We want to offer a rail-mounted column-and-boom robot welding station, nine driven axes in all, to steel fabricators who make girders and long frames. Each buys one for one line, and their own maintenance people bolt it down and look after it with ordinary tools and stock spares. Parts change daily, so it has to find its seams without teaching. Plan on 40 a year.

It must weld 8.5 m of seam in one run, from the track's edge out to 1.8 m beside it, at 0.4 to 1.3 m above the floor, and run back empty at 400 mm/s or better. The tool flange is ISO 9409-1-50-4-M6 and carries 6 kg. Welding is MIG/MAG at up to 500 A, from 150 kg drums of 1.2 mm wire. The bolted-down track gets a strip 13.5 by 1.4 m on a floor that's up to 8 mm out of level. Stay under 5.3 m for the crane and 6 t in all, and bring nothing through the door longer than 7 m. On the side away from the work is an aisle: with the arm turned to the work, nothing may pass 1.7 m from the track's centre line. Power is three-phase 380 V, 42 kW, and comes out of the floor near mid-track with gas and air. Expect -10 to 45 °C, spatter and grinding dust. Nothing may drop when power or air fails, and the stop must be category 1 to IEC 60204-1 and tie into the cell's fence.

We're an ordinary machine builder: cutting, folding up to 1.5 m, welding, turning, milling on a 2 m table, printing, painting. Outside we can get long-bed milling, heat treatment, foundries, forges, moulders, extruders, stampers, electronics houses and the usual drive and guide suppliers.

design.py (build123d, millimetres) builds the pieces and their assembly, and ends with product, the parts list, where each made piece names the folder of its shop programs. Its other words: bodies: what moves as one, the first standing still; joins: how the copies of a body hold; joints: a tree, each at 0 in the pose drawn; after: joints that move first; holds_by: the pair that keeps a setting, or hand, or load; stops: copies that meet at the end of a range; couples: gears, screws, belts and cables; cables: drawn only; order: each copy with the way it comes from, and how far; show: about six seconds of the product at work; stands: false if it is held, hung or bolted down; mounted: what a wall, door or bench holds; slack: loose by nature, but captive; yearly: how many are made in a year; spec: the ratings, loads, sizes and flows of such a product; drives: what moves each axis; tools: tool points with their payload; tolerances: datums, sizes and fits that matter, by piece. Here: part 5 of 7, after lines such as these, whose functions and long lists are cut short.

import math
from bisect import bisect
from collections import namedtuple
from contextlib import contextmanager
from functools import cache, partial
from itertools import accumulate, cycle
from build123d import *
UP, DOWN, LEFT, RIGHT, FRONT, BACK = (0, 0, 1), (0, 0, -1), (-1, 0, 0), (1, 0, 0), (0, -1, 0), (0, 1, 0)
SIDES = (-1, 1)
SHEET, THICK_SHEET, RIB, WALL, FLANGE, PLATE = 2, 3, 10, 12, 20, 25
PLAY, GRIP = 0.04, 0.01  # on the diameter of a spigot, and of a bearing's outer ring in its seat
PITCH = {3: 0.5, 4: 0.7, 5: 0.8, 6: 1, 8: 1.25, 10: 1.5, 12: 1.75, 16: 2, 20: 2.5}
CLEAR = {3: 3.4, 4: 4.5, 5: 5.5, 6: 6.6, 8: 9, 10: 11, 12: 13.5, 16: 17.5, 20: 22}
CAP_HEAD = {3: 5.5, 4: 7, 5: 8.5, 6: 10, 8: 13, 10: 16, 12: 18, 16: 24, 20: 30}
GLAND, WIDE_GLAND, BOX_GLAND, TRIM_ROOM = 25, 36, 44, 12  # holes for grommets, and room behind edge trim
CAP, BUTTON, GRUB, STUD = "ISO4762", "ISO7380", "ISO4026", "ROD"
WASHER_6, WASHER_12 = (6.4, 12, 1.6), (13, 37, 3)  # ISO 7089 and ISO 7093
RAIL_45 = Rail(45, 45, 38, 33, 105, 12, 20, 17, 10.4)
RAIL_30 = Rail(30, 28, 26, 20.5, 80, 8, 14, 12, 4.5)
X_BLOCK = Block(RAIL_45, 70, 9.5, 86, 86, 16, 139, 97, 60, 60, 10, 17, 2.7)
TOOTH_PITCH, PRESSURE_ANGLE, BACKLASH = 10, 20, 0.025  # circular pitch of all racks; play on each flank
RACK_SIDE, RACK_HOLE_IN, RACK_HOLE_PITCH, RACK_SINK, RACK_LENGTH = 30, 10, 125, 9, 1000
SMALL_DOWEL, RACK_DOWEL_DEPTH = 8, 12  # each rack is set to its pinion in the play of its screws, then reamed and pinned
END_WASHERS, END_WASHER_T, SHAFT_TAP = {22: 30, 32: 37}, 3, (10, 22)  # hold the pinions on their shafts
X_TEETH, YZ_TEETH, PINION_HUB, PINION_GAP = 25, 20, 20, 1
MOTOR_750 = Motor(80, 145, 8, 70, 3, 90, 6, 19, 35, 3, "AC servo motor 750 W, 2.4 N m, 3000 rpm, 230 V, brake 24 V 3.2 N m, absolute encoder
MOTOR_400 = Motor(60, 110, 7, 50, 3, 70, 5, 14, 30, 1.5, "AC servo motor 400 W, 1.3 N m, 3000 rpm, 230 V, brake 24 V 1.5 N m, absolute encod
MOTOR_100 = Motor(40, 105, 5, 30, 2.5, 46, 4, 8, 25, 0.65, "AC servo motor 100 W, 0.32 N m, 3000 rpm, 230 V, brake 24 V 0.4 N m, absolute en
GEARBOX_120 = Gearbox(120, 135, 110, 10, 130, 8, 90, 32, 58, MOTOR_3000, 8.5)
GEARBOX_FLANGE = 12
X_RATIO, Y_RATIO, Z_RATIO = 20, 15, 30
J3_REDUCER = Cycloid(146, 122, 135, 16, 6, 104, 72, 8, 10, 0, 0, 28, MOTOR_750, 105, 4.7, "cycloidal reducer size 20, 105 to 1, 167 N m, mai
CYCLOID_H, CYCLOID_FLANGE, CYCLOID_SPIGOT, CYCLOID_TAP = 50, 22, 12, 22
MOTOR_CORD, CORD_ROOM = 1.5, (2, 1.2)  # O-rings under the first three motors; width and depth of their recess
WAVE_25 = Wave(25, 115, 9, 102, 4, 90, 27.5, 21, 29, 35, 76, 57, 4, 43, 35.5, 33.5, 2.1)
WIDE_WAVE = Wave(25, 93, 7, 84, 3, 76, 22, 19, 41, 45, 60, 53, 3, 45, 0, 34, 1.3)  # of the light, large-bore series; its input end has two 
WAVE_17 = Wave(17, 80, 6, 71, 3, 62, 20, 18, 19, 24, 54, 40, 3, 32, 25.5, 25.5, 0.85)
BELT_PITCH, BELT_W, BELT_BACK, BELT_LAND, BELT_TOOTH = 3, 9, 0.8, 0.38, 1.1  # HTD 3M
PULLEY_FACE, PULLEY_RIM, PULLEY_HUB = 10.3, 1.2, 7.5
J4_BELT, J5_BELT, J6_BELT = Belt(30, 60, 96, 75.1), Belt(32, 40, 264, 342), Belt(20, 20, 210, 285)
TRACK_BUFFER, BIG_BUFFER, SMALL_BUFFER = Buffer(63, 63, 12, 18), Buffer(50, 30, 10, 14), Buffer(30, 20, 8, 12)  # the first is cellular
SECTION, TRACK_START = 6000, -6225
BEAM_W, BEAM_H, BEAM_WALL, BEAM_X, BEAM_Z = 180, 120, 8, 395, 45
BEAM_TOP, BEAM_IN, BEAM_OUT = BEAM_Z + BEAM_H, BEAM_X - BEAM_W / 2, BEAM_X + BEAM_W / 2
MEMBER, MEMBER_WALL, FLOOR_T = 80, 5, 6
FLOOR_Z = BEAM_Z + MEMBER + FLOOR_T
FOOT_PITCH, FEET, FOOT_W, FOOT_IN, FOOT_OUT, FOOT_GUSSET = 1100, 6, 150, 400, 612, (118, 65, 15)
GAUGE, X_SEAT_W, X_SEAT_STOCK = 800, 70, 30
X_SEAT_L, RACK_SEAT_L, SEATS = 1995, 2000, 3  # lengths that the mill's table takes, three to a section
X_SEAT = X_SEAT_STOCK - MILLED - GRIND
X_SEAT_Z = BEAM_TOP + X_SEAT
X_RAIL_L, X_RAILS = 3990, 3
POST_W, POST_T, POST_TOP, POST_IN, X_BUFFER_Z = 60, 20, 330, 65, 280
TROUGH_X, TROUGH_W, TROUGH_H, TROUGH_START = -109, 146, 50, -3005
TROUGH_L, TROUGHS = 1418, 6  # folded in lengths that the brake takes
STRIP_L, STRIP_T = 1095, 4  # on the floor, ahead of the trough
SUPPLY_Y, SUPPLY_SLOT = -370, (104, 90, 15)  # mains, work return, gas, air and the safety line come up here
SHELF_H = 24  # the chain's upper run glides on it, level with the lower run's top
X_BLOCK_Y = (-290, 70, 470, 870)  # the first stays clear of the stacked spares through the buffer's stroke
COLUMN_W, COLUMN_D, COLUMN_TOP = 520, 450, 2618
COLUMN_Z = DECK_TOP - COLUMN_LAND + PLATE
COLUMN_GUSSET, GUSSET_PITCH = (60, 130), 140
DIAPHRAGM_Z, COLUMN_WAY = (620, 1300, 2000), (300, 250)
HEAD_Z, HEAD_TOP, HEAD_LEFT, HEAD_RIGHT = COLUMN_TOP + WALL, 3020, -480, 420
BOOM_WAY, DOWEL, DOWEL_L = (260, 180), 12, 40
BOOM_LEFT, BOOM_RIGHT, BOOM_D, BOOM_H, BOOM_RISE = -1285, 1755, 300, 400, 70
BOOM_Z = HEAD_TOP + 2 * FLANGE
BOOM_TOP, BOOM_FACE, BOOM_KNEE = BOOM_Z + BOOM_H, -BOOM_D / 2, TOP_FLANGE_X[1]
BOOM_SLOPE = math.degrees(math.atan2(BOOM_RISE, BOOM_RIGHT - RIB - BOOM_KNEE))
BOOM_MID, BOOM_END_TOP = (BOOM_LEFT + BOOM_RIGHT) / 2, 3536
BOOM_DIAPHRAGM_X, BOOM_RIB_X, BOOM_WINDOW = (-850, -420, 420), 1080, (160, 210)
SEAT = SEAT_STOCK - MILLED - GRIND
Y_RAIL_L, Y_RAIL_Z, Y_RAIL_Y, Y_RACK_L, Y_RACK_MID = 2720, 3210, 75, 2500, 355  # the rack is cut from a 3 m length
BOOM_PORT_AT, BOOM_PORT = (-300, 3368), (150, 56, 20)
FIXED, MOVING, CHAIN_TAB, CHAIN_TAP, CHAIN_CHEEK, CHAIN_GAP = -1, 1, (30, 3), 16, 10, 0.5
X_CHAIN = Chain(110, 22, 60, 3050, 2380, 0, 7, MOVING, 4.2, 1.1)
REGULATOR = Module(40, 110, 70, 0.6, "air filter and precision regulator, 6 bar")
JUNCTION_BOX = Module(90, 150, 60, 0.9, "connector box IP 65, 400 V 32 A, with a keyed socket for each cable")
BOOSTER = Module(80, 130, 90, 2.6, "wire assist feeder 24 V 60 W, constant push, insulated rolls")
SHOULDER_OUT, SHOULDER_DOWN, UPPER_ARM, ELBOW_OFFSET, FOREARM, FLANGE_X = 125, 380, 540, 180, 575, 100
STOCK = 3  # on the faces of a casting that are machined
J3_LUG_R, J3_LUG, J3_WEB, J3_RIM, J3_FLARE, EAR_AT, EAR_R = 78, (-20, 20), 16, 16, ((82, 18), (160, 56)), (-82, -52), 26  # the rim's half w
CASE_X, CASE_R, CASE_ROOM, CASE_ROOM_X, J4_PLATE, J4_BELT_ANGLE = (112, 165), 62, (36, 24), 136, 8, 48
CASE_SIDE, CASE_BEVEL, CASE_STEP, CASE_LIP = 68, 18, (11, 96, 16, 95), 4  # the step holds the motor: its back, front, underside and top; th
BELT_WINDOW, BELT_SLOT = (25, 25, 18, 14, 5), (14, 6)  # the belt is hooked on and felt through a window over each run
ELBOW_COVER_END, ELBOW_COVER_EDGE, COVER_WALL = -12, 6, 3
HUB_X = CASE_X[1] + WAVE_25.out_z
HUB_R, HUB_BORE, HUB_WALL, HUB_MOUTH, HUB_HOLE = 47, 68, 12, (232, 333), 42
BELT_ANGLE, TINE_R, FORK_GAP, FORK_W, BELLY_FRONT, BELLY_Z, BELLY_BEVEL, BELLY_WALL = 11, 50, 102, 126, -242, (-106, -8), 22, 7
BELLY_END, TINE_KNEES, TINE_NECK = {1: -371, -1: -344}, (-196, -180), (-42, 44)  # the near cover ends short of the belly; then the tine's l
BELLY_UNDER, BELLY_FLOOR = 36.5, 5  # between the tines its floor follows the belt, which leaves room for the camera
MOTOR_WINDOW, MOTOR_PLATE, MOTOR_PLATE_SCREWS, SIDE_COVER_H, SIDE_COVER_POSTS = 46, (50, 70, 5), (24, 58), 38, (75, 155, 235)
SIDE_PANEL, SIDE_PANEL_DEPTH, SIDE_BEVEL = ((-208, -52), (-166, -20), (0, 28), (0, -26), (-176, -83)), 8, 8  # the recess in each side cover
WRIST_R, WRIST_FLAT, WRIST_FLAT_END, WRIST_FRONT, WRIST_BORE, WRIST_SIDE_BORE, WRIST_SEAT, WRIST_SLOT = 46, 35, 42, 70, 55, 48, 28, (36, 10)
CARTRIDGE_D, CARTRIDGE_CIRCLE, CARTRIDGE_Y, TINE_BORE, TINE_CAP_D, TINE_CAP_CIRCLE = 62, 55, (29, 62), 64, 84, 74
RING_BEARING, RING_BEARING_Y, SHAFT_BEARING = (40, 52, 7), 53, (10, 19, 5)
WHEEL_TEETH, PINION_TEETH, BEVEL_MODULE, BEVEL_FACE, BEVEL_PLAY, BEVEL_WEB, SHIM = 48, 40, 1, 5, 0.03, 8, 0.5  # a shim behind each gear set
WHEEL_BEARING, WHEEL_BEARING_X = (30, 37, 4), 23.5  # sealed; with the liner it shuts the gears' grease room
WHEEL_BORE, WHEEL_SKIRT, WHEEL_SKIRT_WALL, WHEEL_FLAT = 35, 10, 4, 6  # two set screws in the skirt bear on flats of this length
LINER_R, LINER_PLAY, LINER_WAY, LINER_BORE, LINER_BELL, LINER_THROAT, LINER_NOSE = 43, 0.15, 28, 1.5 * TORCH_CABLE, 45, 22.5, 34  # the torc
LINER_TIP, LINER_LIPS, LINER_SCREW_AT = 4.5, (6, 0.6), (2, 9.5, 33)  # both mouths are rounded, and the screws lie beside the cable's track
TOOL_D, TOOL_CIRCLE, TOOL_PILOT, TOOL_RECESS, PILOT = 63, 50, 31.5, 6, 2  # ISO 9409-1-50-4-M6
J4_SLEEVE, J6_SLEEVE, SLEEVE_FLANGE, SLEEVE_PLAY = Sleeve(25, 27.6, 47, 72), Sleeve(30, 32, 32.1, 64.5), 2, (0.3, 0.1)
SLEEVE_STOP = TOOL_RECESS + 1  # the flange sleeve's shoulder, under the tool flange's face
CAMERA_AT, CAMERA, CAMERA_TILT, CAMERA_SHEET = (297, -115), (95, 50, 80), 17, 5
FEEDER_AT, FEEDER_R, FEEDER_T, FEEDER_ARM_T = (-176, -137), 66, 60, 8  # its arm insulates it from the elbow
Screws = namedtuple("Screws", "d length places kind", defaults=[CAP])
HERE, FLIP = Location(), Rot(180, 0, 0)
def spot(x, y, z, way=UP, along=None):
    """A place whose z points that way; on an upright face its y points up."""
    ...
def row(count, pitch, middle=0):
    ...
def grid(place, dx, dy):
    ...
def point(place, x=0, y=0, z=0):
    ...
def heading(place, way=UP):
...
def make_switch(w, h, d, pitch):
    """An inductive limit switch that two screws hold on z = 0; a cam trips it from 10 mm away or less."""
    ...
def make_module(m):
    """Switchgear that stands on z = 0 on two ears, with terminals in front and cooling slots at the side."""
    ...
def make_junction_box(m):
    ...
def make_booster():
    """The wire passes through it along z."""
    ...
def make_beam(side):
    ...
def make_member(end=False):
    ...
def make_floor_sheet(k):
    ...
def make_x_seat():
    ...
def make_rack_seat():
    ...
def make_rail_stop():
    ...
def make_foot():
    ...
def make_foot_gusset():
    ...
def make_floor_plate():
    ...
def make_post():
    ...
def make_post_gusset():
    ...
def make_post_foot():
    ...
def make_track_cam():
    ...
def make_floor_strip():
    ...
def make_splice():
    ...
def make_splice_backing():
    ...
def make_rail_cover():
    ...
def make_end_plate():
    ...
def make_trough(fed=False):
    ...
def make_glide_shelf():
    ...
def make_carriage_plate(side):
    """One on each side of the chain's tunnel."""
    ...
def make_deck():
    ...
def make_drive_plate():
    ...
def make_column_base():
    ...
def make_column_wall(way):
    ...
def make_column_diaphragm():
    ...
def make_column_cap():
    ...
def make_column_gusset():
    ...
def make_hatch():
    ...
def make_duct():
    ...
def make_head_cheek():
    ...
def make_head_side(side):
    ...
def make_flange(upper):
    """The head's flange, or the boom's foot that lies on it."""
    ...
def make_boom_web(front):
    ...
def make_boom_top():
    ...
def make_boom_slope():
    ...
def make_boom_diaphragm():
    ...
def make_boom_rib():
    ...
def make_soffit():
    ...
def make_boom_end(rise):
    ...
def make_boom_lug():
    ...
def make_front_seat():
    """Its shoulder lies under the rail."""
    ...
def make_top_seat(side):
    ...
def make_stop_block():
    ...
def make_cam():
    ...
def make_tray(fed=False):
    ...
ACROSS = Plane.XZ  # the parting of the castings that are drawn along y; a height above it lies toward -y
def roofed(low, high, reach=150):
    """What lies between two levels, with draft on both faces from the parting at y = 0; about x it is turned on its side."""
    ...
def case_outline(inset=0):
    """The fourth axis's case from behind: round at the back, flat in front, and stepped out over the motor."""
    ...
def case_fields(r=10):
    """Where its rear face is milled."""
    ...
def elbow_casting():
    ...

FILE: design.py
def make_elbow():
    back = J3.inverse()
    with BuildPart() as elbow:
        add(elbow_casting())
        block(-2 * J3_LUG_R, J3_LUG_R + 1, J3_LUG[0] - STOCK, J3_LUG[0], -J3_LUG_R - 1, J3_LUG_R, Mode.SUBTRACT)
        bore(2 * J3_LUG_R + 2, 0, STOCK, [back * J3_SEAT])
        seat(J3_REDUCER.body, CYCLOID_SPIGOT + 1, back * J3_SEAT, 1)
        sealed_seat(MOTOR_750.spigot, J3_LUG[1] - J3_LUG[0], back * J3_MOTOR)
        bore(2 * CASE_R, 0, 10, [back * J4_SEAT])
        for field in case_fields():
            extrude(back * J4_BACK * field, amount=10, mode=Mode.SUBTRACT)
        seat(WAVE_25.body, CASE_X[1] - CASE_ROOM_X, back * J4_SEAT)
        extrude(back * J4_BELT_LINE * pear(*CASE_ROOM, J4_BELT.centres), amount=CASE_X[0] - CASE_ROOM_X - 1, mode=Mode.SUBTRACT)
        blind(elbow, J3, J3_CASE_SCREWS, J3_MOTOR_SCREWS, J4_CASE_SCREWS, J4_PLATE_SCREWS, FEEDER_ARM_SCREWS)
        grease_ports(J3, "J3")
        zero_holes(J3, "elbow")
    return elbow.part


def make_j4_plate():
    with BuildPart() as plate:
        extrude(case_outline(CASE_LIP), amount=J4_PLATE)
        bore(WAVE_25.bore + 3, 0, J4_PLATE)
        seat(MOTOR_400.spigot, J4_PLATE, J4_BACK.inverse() * J4_MOTOR)
        slots([J4_BACK.inverse() * place for place in J4_PLATE_SCREWS.places], *BELT_SLOT, 10)  # the belt is tensioned here
        for s in SIDES:
            opening(J4_BACK, J4_BELT_LINE * Pos(BELT_WINDOW[0], s * BELT_WINDOW[1]), *BELT_WINDOW[2:])
        tapped(plate, J4_BACK, J4_MOTOR_SCREWS, ELBOW_COVER_SCREWS)
    return plate.part


def cup(body, height, screws):
    """A printed cover that stands on its rim, with its screws at the foot of deep wells; body takes an inset."""
    with BuildPart() as room:
        add(body(COVER_WALL))
        bore(12, -4, height, screws)
    with BuildPart() as cover:
        add(body(0))
        add(room.part, mode=Mode.SUBTRACT)
        bore(CLEAR[4], -4, 0, screws)
        bore(CAP_HEAD[4] + 1, 0, height, screws)
    return cover.part


def make_elbow_cover():
    height = CASE_X[0] - J4_PLATE - ELBOW_COVER_END

    def body(inset):
        with BuildPart() as solid:
            extrude(case_outline(CASE_LIP + inset), amount=height - inset)
            chamfer(solid.faces().sort_by(Axis.Z)[-1].edges(), ELBOW_COVER_EDGE - inset / 2)
        return solid.part

    with BuildPart() as cover:
        add(cup(body, height, [ELBOW_COVER.inverse() * place for place in ELBOW_COVER_SCREWS.places]))
        slots([spot(x, CASE_LIP - CASE_R, height / 2, FRONT, UP) for x in row(4, 10, 22)], 80, 5, 10)  # vents
        bore(WIDE_GLAND, height - 2 * COVER_WALL, height)
    return cover.part


def make_feeder_arm():
    to = Vector(FEEDER_AT[0] + 12, FEEDER_AT[1] + 25) - Vector(EAR_AT)
    with BuildPart() as arm:
        extrude(Pos(*EAR_AT) * Rot(0, 0, math.degrees(math.atan2(to.Y, to.X))) * pear(EAR_R - 2, 34, to.length), amount=FEEDER_ARM_T)
        clearance(arm, FEEDER_ARM, FEEDER_ARM_SCREWS, FEEDER_SCREWS)
    return arm.part


HUB_BACK, FORK_INSIDE = HUB_X - PILOT - FOREARM, FORK_GAP / 2 - 2
BELT_LINE = Plane(FORK.inverse() * TINES[1] * Pos(0, 0, -FORK_W / 2))  # the forearm's parting


def tine_outline(inset=0, end=BELLY_END[1]):
    """Level and deep over the two motors, then rising from a knee to the round end at the wrist."""
    lower, upper = ([(0, neck), (knee, z), (end + BELLY_BEVEL, z), (end, z - s * BELLY_BEVEL)] for s, z, knee, neck in zip(SIDES, BELLY_Z, TINE_KNEES, TINE_NECK))
    with BuildSketch() as outline:
        Circle(TINE_R)
        Polygon(*upper, *lower[::-1], align=None)
        fillet(outline.vertices().filter_by(lambda v: v.X < 0), 12)
        if inset:
            offset(amount=-inset)
    return outline.sketch


@cache
def forearm_casting():
    mouth = [x - FOREARM for x in HUB_MOUTH]
    with BuildPart() as casting:
        rod(2 * HUB_R, HUB_BACK - 2 * STOCK, mouth[1], [spot(0, 0, 0, RIGHT)])
        extrude(Rot(0, 0, 90) * roofed(0, STOCK - 1 - HUB_BACK, HUB_R + 1), amount=HUB_R + 1, both=True, mode=Mode.INTERSECT)
        extrude(ACROSS * cornered((mouth[0], HUB_R + 1), (mouth[0] + 12, HUB_R - 30), (mouth[1] + 1, -5), (mouth[1] + 1, HUB_R + 1)), amount=HUB_R, both=True, mode=Mode.SUBTRACT)
        for s in SIDES:
            drafted(tine_outline(-0.5), ACROSS.offset(s * FORK_INSIDE), s * (FORK_W / 2 + STOCK - FORK_INSIDE))
        for wall, mode in ((0, Mode.ADD), (BELLY_WALL, Mode.SUBTRACT)):
            belly = tine_outline(wall) & oblong(2 * BELLY_END[1], BELLY_FRONT - wall, BELLY_Z[0] - TINE_R, TINE_R) & Rot(0, 0, BELT_ANGLE) * oblong(2 * BELLY_END[1], 0, min(wall, BELLY_FLOOR) - BELLY_UNDER, 2 * TINE_R)
            extrude(ACROSS * belly, amount=FORK_INSIDE, both=True, mode=mode)
        bore(HUB_BORE + 2, HUB_BACK + PILOT + HUB_WALL + STOCK, 0, [spot(0, 0, 0, RIGHT)])
        bore(HUB_HOLE - 6, -FOREARM, 0, [spot(0, 0, 0, RIGHT)])
        extrude(Plane.XY.offset(-HUB_R - 5) * oblong(HUB_BACK + 25, mouth[1] - 20, -28, 28, 8), amount=HUB_R, mode=Mode.SUBTRACT)  # the motors' cables come up here
        for s in SIDES:
            extrude(FORK.inverse() * WRIST_MOTOR_PLATES[s] * oblong(*row(2, MOTOR_WINDOW), *row(2, MOTOR_WINDOW), 5), amount=20, both=True, mode=Mode.SUBTRACT)
    return casting.part


def make_forearm():
    back, hub = FORK.inverse(), spot(HUB_BACK, 0, 0, LEFT)
    with BuildPart() as forearm:
        add(forearm_casting())
        bore(2 * HUB_R + 2, 0, 2 * STOCK, [hub])
        seat(WAVE_25.out, PILOT, hub)
        bore(J4_SLEEVE.seat, -PILOT - SLEEVE_FLANGE, 0, [hub])
        bore(HUB_HOLE, -HUB_WALL - 10, 0, [hub])
        bore(HUB_BORE - 2, -PILOT - HUB_WALL - STOCK, -PILOT - HUB_WALL, [hub])
        for s in SIDES:
            bore(2 * FOREARM, 0, STOCK, [back * TINES[s]])
        seat(WAVE_17.body, 20, back * TINES[1])
        bore(WAVE_17.od + 4, 0, 4, [back * J5_SEAT])
        seat(TINE_BORE, 20, back * TINES[-1])
        clearance(forearm, FORK, J4_HUB_SCREWS, J5_CASE_SCREWS)
        tapped(forearm, FORK, SIDE_COVER_SCREWS, TINE_CAP_SCREWS, *WRIST_PLATE_SCREWS.values(), past=9)
        zero_holes(FORK, "forearm")
    return forearm.part


def make_motor_plate():
    with BuildPart() as plate:
        bar(*MOTOR_PLATE, 14)
        seat(MOTOR_100.spigot, MOTOR_PLATE[2], FLIP)
        slots(grid(HERE, *MOTOR_PLATE_SCREWS), 7.5, CLEAR[4], 10)  # the belt is tensioned here
        tapped(plate, WRIST_MOTOR_PLATES[1], WRIST_MOTOR_SCREWS[1])
    return plate.part


def make_side_cover(side):
    def body(inset):
        with BuildSketch(Plane.XY.offset(SIDE_COVER_H)) as recess:
            add(cornered(*SIDE_PANEL))
            Circle(TINE_R - 4, mode=Mode.SUBTRACT)
            fillet(recess.vertices(), 7)
            if inset:
                offset(amount=2 * inset)
        with BuildPart() as solid:
            extrude(tine_outline(inset, BELLY_END[side]), amount=SIDE_COVER_H - inset)
            chamfer(solid.faces().sort_by(Axis.Z)[-1].edges(), SIDE_BEVEL - inset / 2)
            extrude(recess.sketch, amount=SIDE_PANEL_DEPTH + inset, dir=DOWN, taper=30, mode=Mode.SUBTRACT)
        return ON_THE_BED[-1] * solid.part

    with BuildPart() as cover:
        add(cup(body, SIDE_COVER_H, over([ON_THE_BED[-1] * Rot(0, 0, 180 + BELT_ANGLE)], SIDE_COVER_HOLES)))
        if side > 0:
            mirror(about=Plane.YZ, mode=Mode.REPLACE)
    return cover.part


def make_wrist_body():
    back = WRIST.inverse()
    with BuildPart() as body:
        with BuildSketch():
            with BuildLine():
                CenterArc((0, 0), WRIST_R, 90, 90)
                Polyline((-WRIST_R, 0), (WRIST_FRONT, 0), (WRIST_FRONT, WRIST_R), (0, WRIST_R))
            make_face()
        revolve(axis=Axis.X)
        seat(WIDE_WAVE.body, WIDE_WAVE.depth + 0.5, back * J6_SEAT)
        bore(WRIST_BORE, -WRIST_FRONT, 0, [back * J6_SEAT])
        for s in SIDES:
            block(-WRIST_R, WRIST_FLAT_END, *sorted((s * WRIST_FLAT, s * WRIST_R)), -WRIST_R, WRIST_R, Mode.SUBTRACT)
        block(-WRIST_R, WRIST_SLOT[1], -WRIST_SLOT[0] / 2, WRIST_SLOT[0] / 2, -WRIST_R, WRIST_R, Mode.SUBTRACT)  # for the liner
        seat(WAVE_17.out, WRIST_FLAT - WRIST_HUB, spot(0, WRIST_FLAT, 0, BACK))
        seat(WRIST_SIDE_BORE, WRIST_FLAT + WRIST_SEAT, spot(0, -WRIST_FLAT, 0, FRONT))
        clearance(body, WRIST, J5_HUB_SCREWS)
        blind(body, WRIST, CARTRIDGE_SCREWS, J6_CASE_SCREWS, LINER_SCREWS)
        grease_ports(WRIST, "wrist")
        zero_holes(WRIST, "wrist")
    return body.part


def make_liner():
    """Fills the wrist's slot on a bead of sealant and reaches into the bevel wheel, so that the cable meets no gear and no grease gets out; its way is smoothed and left unpainted."""
    along, throat, end = [spot(0, 0, 0, RIGHT)], LINER_BORE / 2, WHEEL_BEARING_X + WHEEL_BEARING[2]
    with BuildPart() as way:
        with BuildSketch():
            with BuildLine():
                CenterArc((LINER_THROAT, throat + LINER_BELL), LINER_BELL, 180, 90)
                Polyline((LINER_THROAT, throat), (LINER_THROAT, 0), (-WRIST_R, 0), (-WRIST_R, throat + LINER_BELL), (LINER_THROAT - LINER_BELL, throat + LINER_BELL))
            make_face()
        revolve(axis=Axis.X)
        block(-WRIST_R, end, -LINER_WAY / 2, LINER_WAY / 2, -2 * WRIST_R, 2 * WRIST_R, Mode.INTERSECT)
    with BuildPart() as liner:
        extrude(ACROSS * (disc(2 * LINER_R) & oblong(-WRIST_R, WRIST_SLOT[1], -WRIST_R, WRIST_R)), amount=WRIST_SLOT[0] / 2 - LINER_PLAY, both=True)
        rod(LINER_NOSE, 0, LINER_THROAT, along)
        rod(WHEEL_BEARING[0] - 2 * LINER_PLAY, 0, end, along)  # bonded into the ring, which seals and carries no load
        rod(J6_SLEEVE.bore - 2 * SLEEVE_PLAY[0], end, end + LINER_TIP, along)  # covers the edge of the flange sleeve
        add(way.part, mode=Mode.SUBTRACT)
        bore(LINER_BORE, LINER_THROAT, end + LINER_TIP, along)
        fillet(liner.edges().filter_by(GeomType.BSPLINE).filter_by(lambda edge: edge.center().X < 0 and abs(edge.center().Y) < LINER_WAY / 2 - 1), LINER_LIPS[0])
        fillet(liner.faces().sort_by(Axis.X)[-1].inner_wires()[0].edges(), LINER_LIPS[1])
        chamfer(liner.faces().sort_by(Axis.X)[-1].outer_wire().edges(), 0.3)
        clearance(liner, WRIST, LINER_SCREWS, sunk=LINER_R)
    return liner.part


def make_wheel_shim():
    with BuildPart() as shim:
        add(make_ring(WHEEL_BORE + 1, WIDE_WAVE.hub - 0.4, SHIM))
    return shim.part


def make_cartridge_shim():
    with BuildPart() as shim:
        add(make_ring(WRIST_SIDE_BORE + 0.4, CARTRIDGE_D, SHIM))
        clearance(shim, CROSS * Pos(0, 0, WRIST_FLAT), CARTRIDGE_SCREWS)
    return shim.part


def make_cartridge():
    """Carries the cross shaft, and is the wrist's journal in the near tine."""
    (start, end), od, width = CARTRIDGE_Y, SHAFT_BEARING[1] - GRIP, SHAFT_BEARING[2]
    spigot, journal, collar = (WRIST_SIDE_BORE - PLAY) / 2, RING_BEARING[0] / 2, WRIST_FLAT + CARTRIDGE_FLANGE
    with BuildPart() as cartridge:
        turned((od / 2, start), (spigot - 0.5, start), (spigot, start + 0.5), (spigot, WRIST_FLAT + SHIM), (CARTRIDGE_D / 2, WRIST_FLAT + SHIM), (CARTRIDGE_D / 2, collar), (journal + 1.5, collar),
               (journal + 1.5, RING_BEARING_Y), (journal, RING_BEARING_Y), (journal, end - 0.5), (journal - 0.5, end), (od / 2, end), (od / 2, end - width), (od / 2 - 1.5, end - width),
               (od / 2 - 1.5, start + width), (od / 2, start + width))
        clearance(cartridge, CROSS, CARTRIDGE_SCREWS)
    return cartridge.part


def make_tine_cap():
    od, width = RING_BEARING[1] - GRIP, RING_BEARING[2]
    spigot, shoulder = (TINE_BORE - PLAY) / 2, RING_BEARING_Y + width - FORK_W / 2
    with BuildPart() as cap:
        turned((od / 2 + 0.5, -TINE_T), (spigot - 0.5, -TINE_T), (spigot, 0.5 - TINE_T), (spigot, 0), (TINE_CAP_D / 2, 0), (TINE_CAP_D / 2, CAP_FLANGE), (od / 2 - 2, CAP_FLANGE), (od / 2 - 2, shoulder),
               (od / 2, shoulder), (od / 2, 0.5 - TINE_T))
        clearance(cap, TINES[-1], TINE_CAP_SCREWS)
    return cap.part


PULLEY_Z = WAVE_17.hub_z - TINE_T - PULLEY_HUB  # the hubs of the small pulleys, above the tines


def make_spacer():
    with BuildPart() as spacer:
        rod(12.5, 0, FORK_W / 2 + PULLEY_Z - CARTRIDGE_Y[1])
        bore(MOTOR_100.shaft + 0.1, 0, 20)
    return spacer.part


def make_tool_flange():
    """ISO 9409-1-50-4-M6."""
    with BuildPart() as plate:
        turned((J6_SLEEVE.seat / 2 + 0.5, -TOOL_T), (WIDE_WAVE.out / 2, -TOOL_T), (WIDE_WAVE.out / 2, -TOOL_T - PILOT), (TOOL_D / 2, -TOOL_T - PILOT), (TOOL_D / 2, -0.5), (TOOL_D / 2 - 0.5, 0),
               (TOOL_PILOT / 2 + 0.5, 0), (TOOL_PILOT / 2, -0.5), (TOOL_PILOT / 2, -TOOL_RECESS), (J6_SLEEVE.bore / 2, -TOOL_RECESS),
               (J6_SLEEVE.bore / 2, -SLEEVE_STOP), (J6_SLEEVE.seat / 2, -SLEEVE_STOP), (J6_SLEEVE.seat / 2, 0.5 - TOOL_T))
        clearance(plate, TOOL_FACE, TOOL_SCREWS, sunk=TOOL_T)
        tapped(plate, TOOL_FACE, TORCH_SCREWS)
        bore(6, -TOOL_T, 6, [TOOL_FACE.inverse() * TOOL_DOWEL])
    return plate.part


def make_sleeve(s):
    """Its flange is trapped in a recess on the output's side, and it reaches back through the hollow input shaft."""
    inside, rim, top = s.bore / 2, (s.seat - SLEEVE_PLAY[0]) / 2, SLEEVE_FLANGE - SLEEVE_PLAY[1]
    with BuildPart() as sleeve:
        turned((inside + 1, top), (rim, top), (rim, 0), (s.od / 2, 0), (s.od / 2, top - s.length), (inside + 0.4, top - s.length), (inside, top + 1 - s.length), (inside, top - 1))
    return sleeve.part


def make_flange_sleeve():
    """A thin tube, glued into the tool flange; its other end turns round the liner's tip."""
    return make_ring(J6_SLEEVE.bore, J6_SLEEVE.od, J6_SLEEVE.length)


def make_camera_bracket():
    top = point(MOUNT_HOLES[0])[2]
    with BuildPart() as bracket:
        extrude(Plane.XZ * folded([(CAMERA_KNEE, CAMERA_ARM_Z), (CAMERA_KNEE, top), (24, top)], CAMERA_SHEET), amount=16, both=True)
        clearance(bracket, TOOL, MOUNT_SCREWS, CAMERA_ARM_SCREWS)
    return bracket.part


def make_camera_arm():
    x, _, z = point(TOOL.inverse() * CAMERA_PLACE, CAMERA[0] / 2, 0, CAMERA[2] / 2 + CAMERA_SHEET)
    with BuildPart() as arm:
        extrude(Plane.XZ * folded([(x, z), (CAMERA_KNEE, z - (x - CAMERA_KNEE) * math.tan(math.radians(CAMERA_TILT))), (CAMERA_KNEE, CAMERA_ARM_Z)], CAMERA_SHEET), amount=CAMERA_ARM_W / 2, both=True)
        clearance(arm, TOOL, CAMERA_SCREWS)
        tapped(arm, TOOL, CAMERA_ARM_SCREWS, past=3)
    return arm.part


# ======== Parts list and order of assembly ========
S235, S355, DC01, IRON, A356, ALLOY, STAINLESS = "mild steel S235", "structural steel S355", "steel DC01", "ductile iron", "aluminium A356", "aluminium 6061-T6", "stainless steel 304"
WHITE, GREY, LIGHT, BEIGE, BLACK, BLUE = "#f2f2f0 paint", "#58595b paint", "#d4d5d6 paint", "#cfccc3 paint", "#161616 paint", "#1238a8 paint"
STEEL, BLACKED, PLASTIC = "steel", "blackened steel", "black plastic"
PIECES, MAKERS, COPIES, BODIES, JOINS, STEPS, CARRIER = {}, {}, {}, {}, [], [[]], ["frame"]


def made(name, maker, finish, material=S235, broken=long_edges):
    PIECES[name] = {"folder": name.lower().replace(" ", "_"), "material": material, "finish": finish}
    MAKERS[name] = partial(dressed, maker, broken) if material in (S235, S355, DC01) else maker
    return name


def bought(name, maker, label, finish=None, material=STEEL, kg=0, threads=()):
    PIECES[name], MAKERS[name] = {"bought": label}, maker
    if finish:
        PIECES[name] |= {"finish": finish, "material": material, "grams": round(1000 * kg, 1)}
    if threads:
        PIECES[name]["threads"] = list(threads)
    return name


def male(d, length, pitch=None):
    return [{"male": True, "d": d, "pitch": pitch or PITCH[d], "from": [0, 0, 0], "to": [0, 0, -length]}]


def lay(name, places, body=None):
    """New copies of a piece; gives their names."""
    had, places = COPIES.setdefault(name, []), [places] if isinstance(places, Location) else list(places)
    names = [f"{name}-{len(had) + k + 1}" for k in range(len(places))]
    had += places
    BODIES.setdefault(body or CARRIER[-1], []).extend(names)
    return names


def put(names, way=UP, travel=100, **how):
    STEPS[-1].append({"put": list(names), **(how or {"from": list(way), "travel": travel})})
    return names


def fit(name, places, way=UP, travel=100, body=None, **how):
    return put(lay(name, places, body), way, travel, **how)


def offer(name, places, travel=60, way=UP):
    """Copies that each come along an axis of their own place."""
    ways = {}
    for place in [places] if isinstance(places, Location) else places:
        ways.setdefault(tuple(heading(place, way)), []).append(place)
    return [copy for along, alike in ways.items() for copy in fit(name, alike, along, travel)]


def drive_in(*patterns, only=slice(None), lift=0, round_by=()):
    """Screws go in along their axes; where they lie under something, they are brought there by further moves."""
    for s in patterns:
        name = {CAP: "Cap screw", BUTTON: "Button screw", GRUB: "Set screw", STUD: "Stud"}[s.kind] + f" M{s.d}x{s.length}"
        name += ", thread lock" * (s.kind == BUTTON or s.kind == CAP and s.d >= 6 and s.length <= 2 * s.d)  # too short to keep their preload
        bought(name, partial(make_screw, s.kind, s.d, s.length), f"{s.kind} M{s.d}x{s.length}")
        if round_by:
            fit(name, s.places[only], path=[[(lift or s.length + 5) * v for v in heading(s.places[0])], *round_by])
        else:
            offer(name, s.places[only], lift or s.length + 5)


def join(how, these, *those):
    JOINS.extend([a, b, how] for a in these for others in those for b in others)
    return these


weld = partial(join, "weld")  # MAG fillet and butt welds; TIG on sheet


def pin(places, into, d=DOWEL, length=DOWEL_L):
    join("press", offer(bought(f"Dowel {d}x{length}", partial(make_dowel, d, length), f"ISO2338 {d}x{length}"), places, length + 20), into)


@contextmanager
def on(body):
    CARRIER.append(body)
    yield
    CARRIER.pop()


@contextmanager
def aside(name, way=UP, travel=100, **how):
    """What is built on the bench and then brought to its place."""
    STEPS.append([])
    yield
    steps = STEPS.pop()
    STEPS[-1].append({"group": name, "steps": steps})
    put(["@" + name], way, travel, **how)


def copies(name):
    shape = MAKERS[name]()
    return [place * shape for place in COPIES[name]]


def buffer(b, places):
    label = "cellular " * (b is TRACK_BUFFER) + f"polyurethane buffer {b.d} x {b.h}, stud M{b.thread}"
    name = bought(f"Buffer {b.d}", partial(make_buffer, b), label, "#8a8a8a rubber" if b is SMALL_BUFFER else "#3a3a3a rubber", "rubber", b.d * b.h / 15000, male(b.thread, b.stud))
    return offer(name, places, b.stud + 10)


def shoulder_screw(s):
    thread = male(s.thread, s.reach)[0] | {"from": [0, 0, -s.neck]}
    return bought(f"Shoulder screw {s.d}x{s.length}, thread lock", partial(make_shoulder_screw, s), f"shoulder screw {s.d} x {s.length}, M{s.thread}, ISO 7379, 12.9", BLACKED, STEEL, s.grams / 1000, [thread])


def washers(places):
    offer(bought("Washer M6", partial(make_ring, *WASHER_6), "ISO7089 M6"), over(places, [Pos(0, 0, -WASHER_6[2])]), 20)

def grease_fittings(room):
    inlet, vent = GREASE[room]
    offer(bought("Grease nipple", make_grease_nipple, "grease nipple M6, DIN 71412 A, straight", "zinc steel", "zinc steel", 0.0031, male(6, 5.5)), inlet, 15)
    drive_in(Screws(6, 8, [vent], GRUB))


def module(name, m, places):
    return offer(bought(name, partial(make_module, m), m.label, "#9a9da0 plastic", "PC-ABS", m.kg), places)


def grommet(hole, wall, places, into):
    name = bought(f"Grommet {hole}x{wall}", partial(make_grommet, hole, wall), f"cable grommet for a {hole} mm hole in a {wall} mm wall", "#d4d5d6 rubber" if hole == WIDE_GLAND else "black rubber", "rubber", hole / 6000)
    for copy, piece in zip(offer(name, places, wall + 10), cycle(into)):
        join("snap", [copy], [piece])


def edging(size, place, into):
    name = bought("Edge trim {}x{}".format(*size), partial(make_edging, *size), "edge trim for 2 mm sheet, cut to length", "black rubber", "rubber", sum(size) / 12000)
    join("snap", offer(name, place, 12), into)


def junction_box(place, screws):
    offer(bought("Junction box", partial(make_junction_box, JUNCTION_BOX), JUNCTION_BOX.label, LIGHT, "aluminium", JUNCTION_BOX.kg), place)
    drive_in(screws)


def earth_point(where, **how):
    """An earth wire's lug, on bare metal under a screw of its own; the door's sits on a stud."""
    offer(bought("Earth lug", make_cable_lug, "crimp cable lug M6, 16 mm2", "tin", "copper", 0.006), EARTHS[where], 25)
    if where in EARTH_SCREWS:
        drive_in(EARTH_SCREWS[where], **how)


def limit_switch(name):
    s = SWITCHES[name]
    offer(bought(name, partial(make_switch, *s[:4]), f"inductive limit switch 24 V, two channels, {s.w} x {s.h} x {s.d}", LIGHT, "aluminium", 0.3), s.place)
    drive_in(SWITCH_SCREWS[name])


def guide_name(rail):
    return f"profile rail guide size {rail.size}"


def rail_piece(name, rail, length):
    return bought(name, partial(make_rail, rail, length), guide_name(rail), STEEL, STEEL, rail.kg_m * length / 1000)


def block_piece(name, b):
    return bought(name, partial(make_block, b), guide_name(b.rail), STEEL, STEEL, b.kg, female(b.screw, b.deep, block_holes(b)))


TOOTHING = f"{TOOTH_PITCH} mm pitch, hardened and ground"


def rack_piece(name, length, finish):
    return bought(name, partial(make_rack, length), f"spur rack {RACK_SIDE} x {RACK_SIDE} x {length}, {TOOTHING}", finish, STEEL, 6.1 * length / 1000)


def motor(name, m, place, rotor, finishes=(BLACK, BLACK), shaft=None):
    """A servo motor comes down its own axis; its rotor turns with that body."""
    parts = (("stator", make_motor_stator, finishes[0], 0.58), ("brake", make_motor_brake, finishes[1], 0.15), ("encoder", make_motor_encoder, finishes[1], 0.05), ("rotor", make_motor_rotor, STEEL, 0.22))
    names = [lay(bought(f"{name} {part}", partial(maker, m), m.label, finish, STEEL, share * m.kg), shaft or place if part == "rotor" else place, rotor if part == "rotor" else None)[0] for part, maker, finish, share in parts]
    put(names, heading(place), m.reach + 15)
    return [names[0], names[-1]]


def slide_drive(axis, g, ratio, teeth, place, pinion, screws, side, motor_name, finishes, guard_holes=()):
    """Gearbox, pinion and motor of a linear axis, all fitted from the motor's side; gives the motor, the gearbox's shafts and the pinion."""
    label, m = f"planetary gearbox size {g.frame}, {ratio} to 1, 3 arcmin", g.motor
    recess, end_tap, od = round(point(pinion.inverse() * place)[2] - g.reach, 1), female(*SHAFT_TAP, [Pos(0, 0, -g.reach) * FLIP]), END_WASHERS[g.shaft]
    taps, shaft, set_screw = female(m.screw, 2 * m.screw, motor_holes(m, g.length)), pinion * Pos(0, 0, recess + g.reach), set_screw_at(g.shaft, RACK_SIDE + PINION_HUB / 2, 8)
    with aside(f"{axis} gearbox", heading(place), g.reach + 60):
        housing = lay(bought(f"{axis} gearbox", partial(make_gearbox_housing, g, guard_holes), label, finishes[0], STEEL, 0.64 * g.kg, taps + female(5, 10, guard_holes)), place)
        out = lay(bought(f"{axis} gearbox output", partial(make_gearbox_output, g), label, STEEL, STEEL, 0.32 * g.kg, end_tap), shaft, f"{axis} pinion")
        sun = lay(bought(f"{axis} gearbox input", partial(make_gearbox_input, g), label, STEEL, STEEL, 0.04 * g.kg), place, f"{axis} rotor")
        put(housing + out + sun)
        with on(f"{axis} pinion"):
            wheel = offer(bought(f"{axis} pinion", partial(make_pinion, teeth, g.shaft, recess), f"spur pinion, {teeth} teeth, bore {g.shaft}, {TOOTHING}", BLACKED, STEEL, teeth ** 2 / 500, female(6, 8, [set_screw])), pinion, 70, DOWN)
            washer = bought(f"End washer {od}", partial(make_ring, SHAFT_TAP[0] + 0.5, od, END_WASHER_T), f"shaft end washer {od} x {END_WASHER_T} for M{SHAFT_TAP[0]}", BLACKED, STEEL, od ** 2 / 60000)
            offer(washer, pinion * Pos(0, 0, recess) * FLIP, 30)
            drive_in(Screws(SHAFT_TAP[0], 20, [pinion * Pos(0, 0, recess - END_WASHER_T) * FLIP], BUTTON), Screws(6, 8, [pinion * set_screw], GRUB))
    for k, screw in enumerate(screws.places):  # each goes into its notch from the side
        outward = math.copysign(70, (screw.position - place.position).dot(Vector(side)))
        drive_in(screws, only=slice(k, k + 1), lift=g.notch - GEARBOX_FLANGE - g.screw - 3, round_by=[[outward * v for v in side]])
    by = motor(motor_name, m, place * Pos(0, 0, g.length), f"{axis} rotor", finishes)
    drive_in(motor_screws(m, place * Pos(0, 0, g.length), 25))
    return by, sun + out, wheel


def cycloid(axis, c, place, motor_place, output, screws):
    """A cycloidal reducer with its input gear, its O-ring and the motor's; gives the gears and the output."""
    wall = round(-point(place.inverse() * motor_place)[2])
    with aside(f"{axis} reducer", heading(place), 60):
        case = lay(bought(f"{axis} reducer case", partial(make_cycloid_case, c), c.label, BLACKED if c.offset else WHITE, STEEL, (0.38 if c.offset else 0.35) * c.kg), place)
        out = lay(bought(f"{axis} reducer output", partial(make_cycloid_output, c), c.label, STEEL, STEEL, (0.47 if c.offset else 0.64) * c.kg, female(c.out_screw, CYCLOID_TAP, cycloid_output_holes(c))), place, output)
        gear = lay(bought(f"{axis} input gear", partial(make_cycloid_input, c, wall), c.label, STEEL, STEEL, 0.008 * c.kg if c.offset else 0.02 * c.kg), motor_place * Pos(0, 0, -wall) * FLIP, f"{axis} rotor")
        if c.offset:
            gear += lay(bought(f"{axis} centre gear", partial(make_centre_gear, c), c.label, STEEL, STEEL, 0.14 * c.kg), place, f"{axis} centre gear")
        put(case + out + gear)
        fit(bought(f"{axis} O-ring", partial(make_o_ring, c.body - 3, 2), f"ORING {c.body - 3}x2"), place * Pos(0, 0, -6.5), in_place="opened")  # stretched over the spigot
    drive_in(screws)
    offer(bought(f"{axis} motor O-ring", partial(make_o_ring, c.motor.spigot, MOTOR_CORD), f"ORING {c.motor.spigot}x{MOTOR_CORD}"), motor_place * Pos(0, 0, -CORD_ROOM[1] / 2), 20)
    return gear + out


def wave(axis, w, ratio, place, output, driver, threaded=False, turned_to=None):
    """The three parts of a strain wave unit: housing, output and input."""
    label = f"strain wave gear unit size {w.size}, hollow, {ratio} to 1, with crossed roller bearing" + f", large-bore series, 37 N m, bore {w.bore}" * (w is WIDE_WAVE)
    kg = [share * w.kg for share in ((0.76, 0.14, 0.1) if w is WIDE_WAVE else (0.6, 0.3, 0.08))]
    return (lay(bought(f"{axis} unit housing", partial(make_wave_housing, w, threaded), label, STEEL, STEEL, kg[0], female(w.screw, w.flange, wave_holes(w, w.flange)) if threaded else ()), place)
            + lay(bought(f"{axis} flexspline", partial(make_wave_output, w), label, STEEL, STEEL, kg[1], female(w.out_screw, 2.5 * w.out_screw, wave_output_holes(w))), turned_to or place, output)
            + lay(bought(f"{axis} wave generator", partial(make_wave_input, w), label, STEEL, STEEL, kg[2], female(3, 5, wave_hub_holes(w)) if w.hub_circle else ()), place, driver))


def pulley(teeth, shaft, place, body):
    set_screw = set_screw_at(shaft, PULLEY_HUB / 2, 4)
    with on(body):
        wheel = offer(bought(f"Pulley {teeth}", partial(make_pulley, teeth, shaft), f"timing pulley HTD 3M, {teeth} teeth, bore {shaft}", "aluminium", "aluminium", teeth ** 2 / 30000, female(3, 4, [set_screw])), place, 30)
        drive_in(Screws(3, 4, [place * set_screw], GRUB))
    return wheel


def hollow_pulley(teeth, w, place, body, screws):
    with on(body):
        wheel = offer(bought(f"Pulley {teeth}", partial(make_hollow_pulley, teeth, w), f"timing pulley HTD 3M, {teeth} teeth, bore {w.bore}", "aluminium", "aluminium", teeth ** 2 / 60000), place, 40, DOWN)
        drive_in(screws)
    return wheel


def belt(axis, b, place):
    return fit(bought(f"{axis} belt", partial(make_belt, b), f"timing belt HTD 3M, {b.teeth * BELT_PITCH} x {BELT_W}", "black rubber", "rubber", b.teeth / 15000), place, in_place="wound")


def chain(name, c, finish, place, other):
    """A chain, and the end bracket that the other body carries."""
    label, kg = f"energy chain {c.w} x {c.h}, radius {c.radius}, with end brackets", c.kg_m * (c.fixed + c.moving + math.pi * c.radius) / 1000
    links = bought(name, partial(make_chain, c), label, finish, "PA6-GF30", kg, () if c.end == MOVING else female(6, CHAIN_TAP, chain_holes(c)))
    bracket = bought(f"{name} end", partial(make_chain_bracket, c), label, finish, "PA6-GF30", c.h / 800, female(6, CHAIN_TAP, bracket_holes(c)))
    return lay(links, place) + lay(bracket, place, other)


def unit(label, *parts, place, threads=()):
    """The parts (name, maker, finish, kg) of a bought unit."""
    return [lay(bought(name, maker, label, finish, STEEL, kg, () if k else threads), place)[0] for k, (name, maker, finish, kg) in enumerate(parts)]


# ---- Track ----
FLOOR_PLATES = fit(made("Floor plate", make_floor_plate, GREY), over(SECTIONS, [foot * PAD_AT for foot in FOOT_ROW]))
drive_in(HOLD_STUDS)
X_STOPS, X_RACK_SEATS = [], []
for k, section_ in enumerate(SECTIONS):
    with aside(f"bed section {k + 1}", UP, 400):
        beams = {s: fit(made(f"{hand} beam", partial(make_beam, s), GREY, S355), BEAMS[s][k]) for s, hand in zip(SIDES, ("Left", "Right"))}
        for s, beam in beams.items():
            weld(fit(made("Splice backing", make_splice_backing, GREY), section_ * SPLICE_BACKINGS[s], heading(section_, BACK), 200), beam)
        members = lay(made("Cross member", make_member, GREY, S355), over([section_], [Pos(0, y, BEAM_Z + MEMBER / 2) for y in row(FEET, FOOT_PITCH)]))
        ends = lay(made("End member", partial(make_member, True), GREY, S355), over([section_], END_MEMBERS))
        weld(put(members + ends, UP, 200), *beams.values())
        floor = weld(fit(made(("Near floor sheet", "Far floor sheet")[k], partial(make_floor_sheet, k), GREY, broken=with_windows), FLOORS[k]), *beams.values(), members, ends)
        if k == 0:
            earth_point("track")
            weld(fit(made("Floor strip", make_floor_strip, GREY), Pos(TROUGH_X, TROUGH_START - STRIP_L / 2, FLOOR_Z)), floor)
        for n in range(SEATS):
            for s, beam in beams.items():
                weld(fit(made("Rail seat", make_x_seat, GREY, S355, seat_sides(X_SEAT)), section_ * X_SEATS[s][n]), beam)
        for place_ in RACK_SEATS[k * SEATS:(k + 1) * SEATS]:
            X_RACK_SEATS += weld(fit(made("Rack seat", make_rack_seat, GREY, S355), place_), beams[1 if k else -1])
        feet = fit(made("Foot", make_foot, GREY), [section_ * foot * FOOT_AT for foot in FOOT_ROW], DOWN)
        ribs = fit(made("Foot gusset", make_foot_gusset, GREY), over([section_], over(FOOT_ROW, [standing(BEAM_OUT, y, BEAM_Z, RIGHT) for y in row(2, FOOT_W - FOOT_GUSSET[2])])), UP, 200)
        for n, foot in enumerate(feet):
            weld([foot], beams[1 if n < FEET else -1])
            weld(ribs[2 * n:2 * n + 2], [foot], beams[1 if n < FEET else -1])
        with aside(f"stop post {k + 1}"):
            foot = fit(made("Post foot", make_post_foot, GREY, S355), section_ * POST_FOOT_AT)
            post = weld(fit(made("Stop post", make_post, GREY, S355), section_ * POST, UP, 250), foot)
            weld(fit(made("Post gusset", make_post_gusset, GREY, S355), section_ * standing(0, POST_IN - SECTION / 2, POST_Z, FRONT), UP, 250), foot, post)
        drive_in(POST_SCREWS, only=slice(4 * k, 4 * k + 4))
        drive_in(JACK_SCREWS, only=slice(k * 2 * FEET, (k + 1) * 2 * FEET))
        X_STOPS += buffer(TRACK_BUFFER, X_BUFFERS[k])
offer(bought("Large washer", partial(make_ring, *WASHER_12), "large or penny washer ISO7093 M12, 37 x 3, zinc steel", "zinc steel", STEEL, 0.022), HOLDS, 40)
offer(bought("Stud nut", partial(make_nut, 12, 18, 10.8), "ISO4032 M12"), over(HOLDS, [Pos(0, 0, WASHER_12[2])]), 40)
offer(bought("Jack nut", partial(make_nut, 20, 30, 10), "ISO4035 M20"), JACKS, 40)
offer(made("Splice plate", make_splice, GREY), SPLICES, 200)
drive_in(SPLICE_SCREWS)
for place_ in X_RAIL_PLACES:
    fit(rail_piece("X rail", RAIL_45, X_RAIL_L), place_, UP, 200)
drive_in(X_RAIL_SCREWS)
X_RACK_COPIES = [fit(rack_piece("Rack", RACK_LENGTH, BLACKED), place_, UP, 200)[0] for place_ in X_RACKS]
drive_in(X_RACK_SCREWS)
for k, strip in enumerate(X_RACK_SEATS):
    pin([p for p in X_RACK_DOWELS if (point(p)[1] - TRACK_START) // RACK_SEAT_L == k], [strip], SMALL_DOWEL)
with aside("near trough", UP, 250):
    trough_ = fit(made("Trough", make_trough, LIGHT, DC01), TROUGH_PLACES[0])
    fed_ = fit(made("Supply trough", partial(make_trough, True), LIGHT, DC01), TROUGH_PLACES[1])
    weld(fit(made("Glide shelf", make_glide_shelf, LIGHT, DC01), TROUGH_PLACES[0] * Pos(0, TROUGH_L / 2, SHELF_H - SHEET)), trough_, fed_)
    edging(SUPPLY_SLOT, SUPPLY_PLACE * FLIP, fed_)
for place_ in TROUGH_PLACES[2:]:
    fit("Trough", place_, UP, 250)
drive_in(TROUGH_SCREWS)
put(chain("X chain", X_CHAIN, "#b9babb plastic", X_CHAIN_PLACE, "carriage"), UP, 250)
offer(made("Track cam", make_track_cam, WHITE), X_CAMS)
drive_in(X_CHAIN_SCREWS, X_CAM_SCREWS)

# ---- Carriage ----
with on("carriage"):
    for y in sorted(X_BLOCK_Y, reverse=True):
        fit(block_piece("X block", X_BLOCK), [p for p in X_BLOCKS if point(p)[1] == y], FRONT, y - TRACK_START + 100)
    with aside("carriage", UP, 250):
        plates = [fit(made(f"{hand} carriage plate", partial(make_carriage_plate, s), GREY, S355), CARRIAGE) for s, hand in zip(SIDES, ("Left", "Right"))]
        DECK_COPY = weld(fit(made("Deck", make_deck, GREY, S355), DECK), *plates)
        earth_point("deck")
        limit_switch("X switch")
        drive_plate = fit(made("Drive plate", make_drive_plate, BLACKED), X_DRIVE, DOWN)
        drive_in(DRIVE_PLATE_SCREWS)
        pin(DRIVE_PLATE_DOWELS, drive_plate, SMALL_DOWEL)
        X_MOTOR, X_GEARS, X_WHEEL = slide_drive("X", GEARBOX_120, X_RATIO, X_TEETH, X_GEARBOX, X_PINION_PLACE, X_GEARBOX_SCREWS, BACK, "Slide motor", (BLACK, BLACK))
    drive_in(X_BLOCK_SCREWS, X_TOW_SCREWS)
SPARES = [fit("X block", spot(-GAUGE / 2, y, X_SEAT_Z, UP, BACK), FRONT, y - TRACK_START + 100, name)[0] for name, y in zip(reversed(SPARE_TRAVEL), SPARE_Y[::-1])]
RAIL_STOP_COPY = fit(made("Rail stop", make_rail_stop, GREY), RAIL_STOP_PLACE)
drive_in(RAIL_STOP_SCREWS)
offer(made("End plate", make_end_plate, WHITE), END_PLATES)
drive_in(END_SCREWS)
fit(made("Rail cover", make_rail_cover, WHITE, DC01), COVER_PLACES, UP, 250)
drive_in(COVER_SCREWS)

# ---- Column and boom ----
with on("carriage"):
    with aside("column", UP, 400):
        walls = {BACK: fit(made("Column back", partial(make_column_wall, BACK), WHITE, S355), WALLS[BACK])}
        for way, name in ((LEFT, "Column left side"), (RIGHT, "Column right side")):
            walls[way] = weld(fit(made(name, partial(make_column_wall, way), WHITE, S355), WALLS[way], FRONT), walls[BACK])
        weld(fit(made("Column diaphragm", make_column_diaphragm, WHITE), [Pos(0, 0, z) for z in DIAPHRAGM_Z], FRONT, 500), *walls.values())
        walls[FRONT] = weld(fit(made("Column front", partial(make_column_wall, FRONT), WHITE, S355), WALLS[FRONT], FRONT), walls[LEFT], walls[RIGHT])
        base = weld(fit(made("Column base", make_column_base, GREY, S355), COLUMN_BASE, DOWN), *walls.values())
        for way, wall in walls.items():
            places_ = [standing(way[0] * COLUMN_W / 2 + way[1] * u, way[1] * COLUMN_D / 2 + way[0] * u, COLUMN_Z, way) for u in row(3, GUSSET_PITCH)]
            weld(fit(made("Column gusset", make_column_gusset, GREY), places_, way, 150), base, wall)
        weld(offer(made("Cable duct", make_duct, WHITE), DUCT_PLACE), walls[BACK])
        cap = weld(fit(made("Column cap", make_column_cap, WHITE, S355), Pos(0, 0, COLUMN_TOP)), *walls.values())
        cheeks = weld(fit(made("Head cheek", make_head_cheek, WHITE, S355), [spot(0, y, HEAD_Z, FRONT) for y in (WALL - COLUMN_D / 2, COLUMN_D / 2)]), cap)
        for s, name, way in ((-1, "Head left side", LEFT), (1, "Head right side", RIGHT)):
            weld(fit(made(name, partial(make_head_side, s), WHITE, S355), Pos(s * COLUMN_W / 2, 0, HEAD_Z) * Rot(0, s * HEAD_FLARES[s], 0) * spot(-s * WALL, 0, 0, way), way, 300), cheeks)
        head = weld(fit(made("Head flange", partial(make_flange, False), WHITE, S355), TOP_FLANGE), cheeks)
    drive_in(COLUMN_SCREWS, only=slice(-4), round_by=[[0, 0, 150], [0, -700, 0]])
    drive_in(COLUMN_SCREWS, only=slice(-4, None), round_by=[[0, 0, 150], [700, 0, 0]])
    pin([p * Pos(0, 0, -DOWEL_L / 2) for p in COLUMN_DOWELS], DECK_COPY)
    grommet(GLAND, WALL, AIR_GLAND, walls[LEFT])
    module("Air regulator", REGULATOR, REGULATOR_PLACE)
    offer(bought("Wire booster", make_booster, BOOSTER.label, LIGHT, "aluminium", BOOSTER.kg), BOOSTER_PLACE)
    drive_in(REGULATOR_SCREWS, BOOSTER_SCREWS)
    with aside("boom", UP, 200):
        back_web = fit(made("Boom back web", partial(make_boom_web, False), WHITE, S355), BACK_WEB)
        top = weld(fit(made("Boom top", make_boom_top, WHITE, S355), Pos(BOOM_MID, 0, BOOM_TOP - RIB), FRONT), back_web)
        soffit = weld(fit(made("Boom soffit", make_soffit, WHITE, S355), Pos(0, 0, BOOM_Z), FRONT), back_web)
        slope = weld(fit(made("Boom slope", make_boom_slope, WHITE, S355), Pos(BOOM_KNEE, 0, BOOM_Z) * Rot(0, -BOOM_SLOPE, 0) * Pos(SLOPE_L / 2 + 1, 0), FRONT), back_web)
        places_ = [spot(x, 0, BOOM_Z + BOOM_H / 2, RIGHT) for x in BOOM_DIAPHRAGM_X]
        weld(fit(made("Boom diaphragm", make_boom_diaphragm, WHITE), places_, FRONT, 350), back_web, top, soffit)
        weld(fit(made("Boom rib", make_boom_rib, WHITE), spot(BOOM_RIB_X, 0, BOOM_TOP - RIB - BOOM_RIB_H / 2, RIGHT), FRONT, 350), back_web, top)
        front_web = weld(fit(made("Boom front web", partial(make_boom_web, True), WHITE, S355), FRONT_WEB, FRONT), top, soffit, slope)
        for place_, name, rise, way in zip(BOOM_ENDS, ("Boom left end", "Boom right end"), (0, BOOM_RISE), (LEFT, RIGHT)):
            weld(fit(made(name, partial(make_boom_end, rise), WHITE), place_, way), front_web, back_web, top)
        weld(fit(made("Boom foot", partial(make_flange, True), WHITE, S355), BOOM_FOOT, DOWN), front_web, back_web)
        weld(fit(made("Boom lug", make_boom_lug, GREY), spot(BOOM_LEFT + 30, BOOM_FACE + RIB, BOOM_Z, FRONT), DOWN), front_web)
        for place_ in FRONT_SEATS:
            weld(offer(made("Front seat", make_front_seat, BLACK, S355, seat_sides(SEAT)), place_, 120), front_web)
        top_seats = {s: weld(offer(made(f"{hand} top seat", partial(make_top_seat, s), BLACK, S355, seat_sides(SEAT)), TOP_SEATS[s], 120), top) for s, hand in zip(SIDES, ("Left", "Right"))}
    drive_in(BOOM_SCREWS)
    pin([p * Pos(0, 0, -DOWEL_L / 2) for p in BOOM_DOWELS], head)
    offer(made("Hatch", make_hatch, WHITE), HATCHES)
    drive_in(HATCH_BOLTS)
    offer(rail_piece("Y rail", RAIL_30, Y_RAIL_L), Y_RAILS, 120)
    Y_RACK_COPY = fit(rack_piece("Y rack", Y_RACK_L, BLACKED), Y_RACK)
    drive_in(Y_RAIL_SCREWS, Y_RACK_SCREWS)
    for s, strip in top_seats.items():
        pin([p for p in Y_RACK_DOWELS if s * (point(p)[0] - BOOM_MID) > 0], strip, SMALL_DOWEL)
    offer(made("Stop block", make_stop_block, WHITE), Y_STOPS)
    offer(made("Switch cam", make_cam, WHITE), Y_CAMS)
    drive_in(Y_STOP_SCREWS, Y_CAM_SCREWS)
    Y_STOP_COPIES = buffer(SMALL_BUFFER, Y_BUFFERS)
    with aside("chain tray", BACK):
        edging(BOOM_PORT, PORT * Pos(0, 0, SHEET), fit(made("Chain tray", partial(make_tray, True), WHITE, DC01), TRAYS[0]))
    fit(made("Tray extension", make_tray, WHITE, DC01), TRAYS[1], BACK)
    drive_in(TRAY_SCREWS)
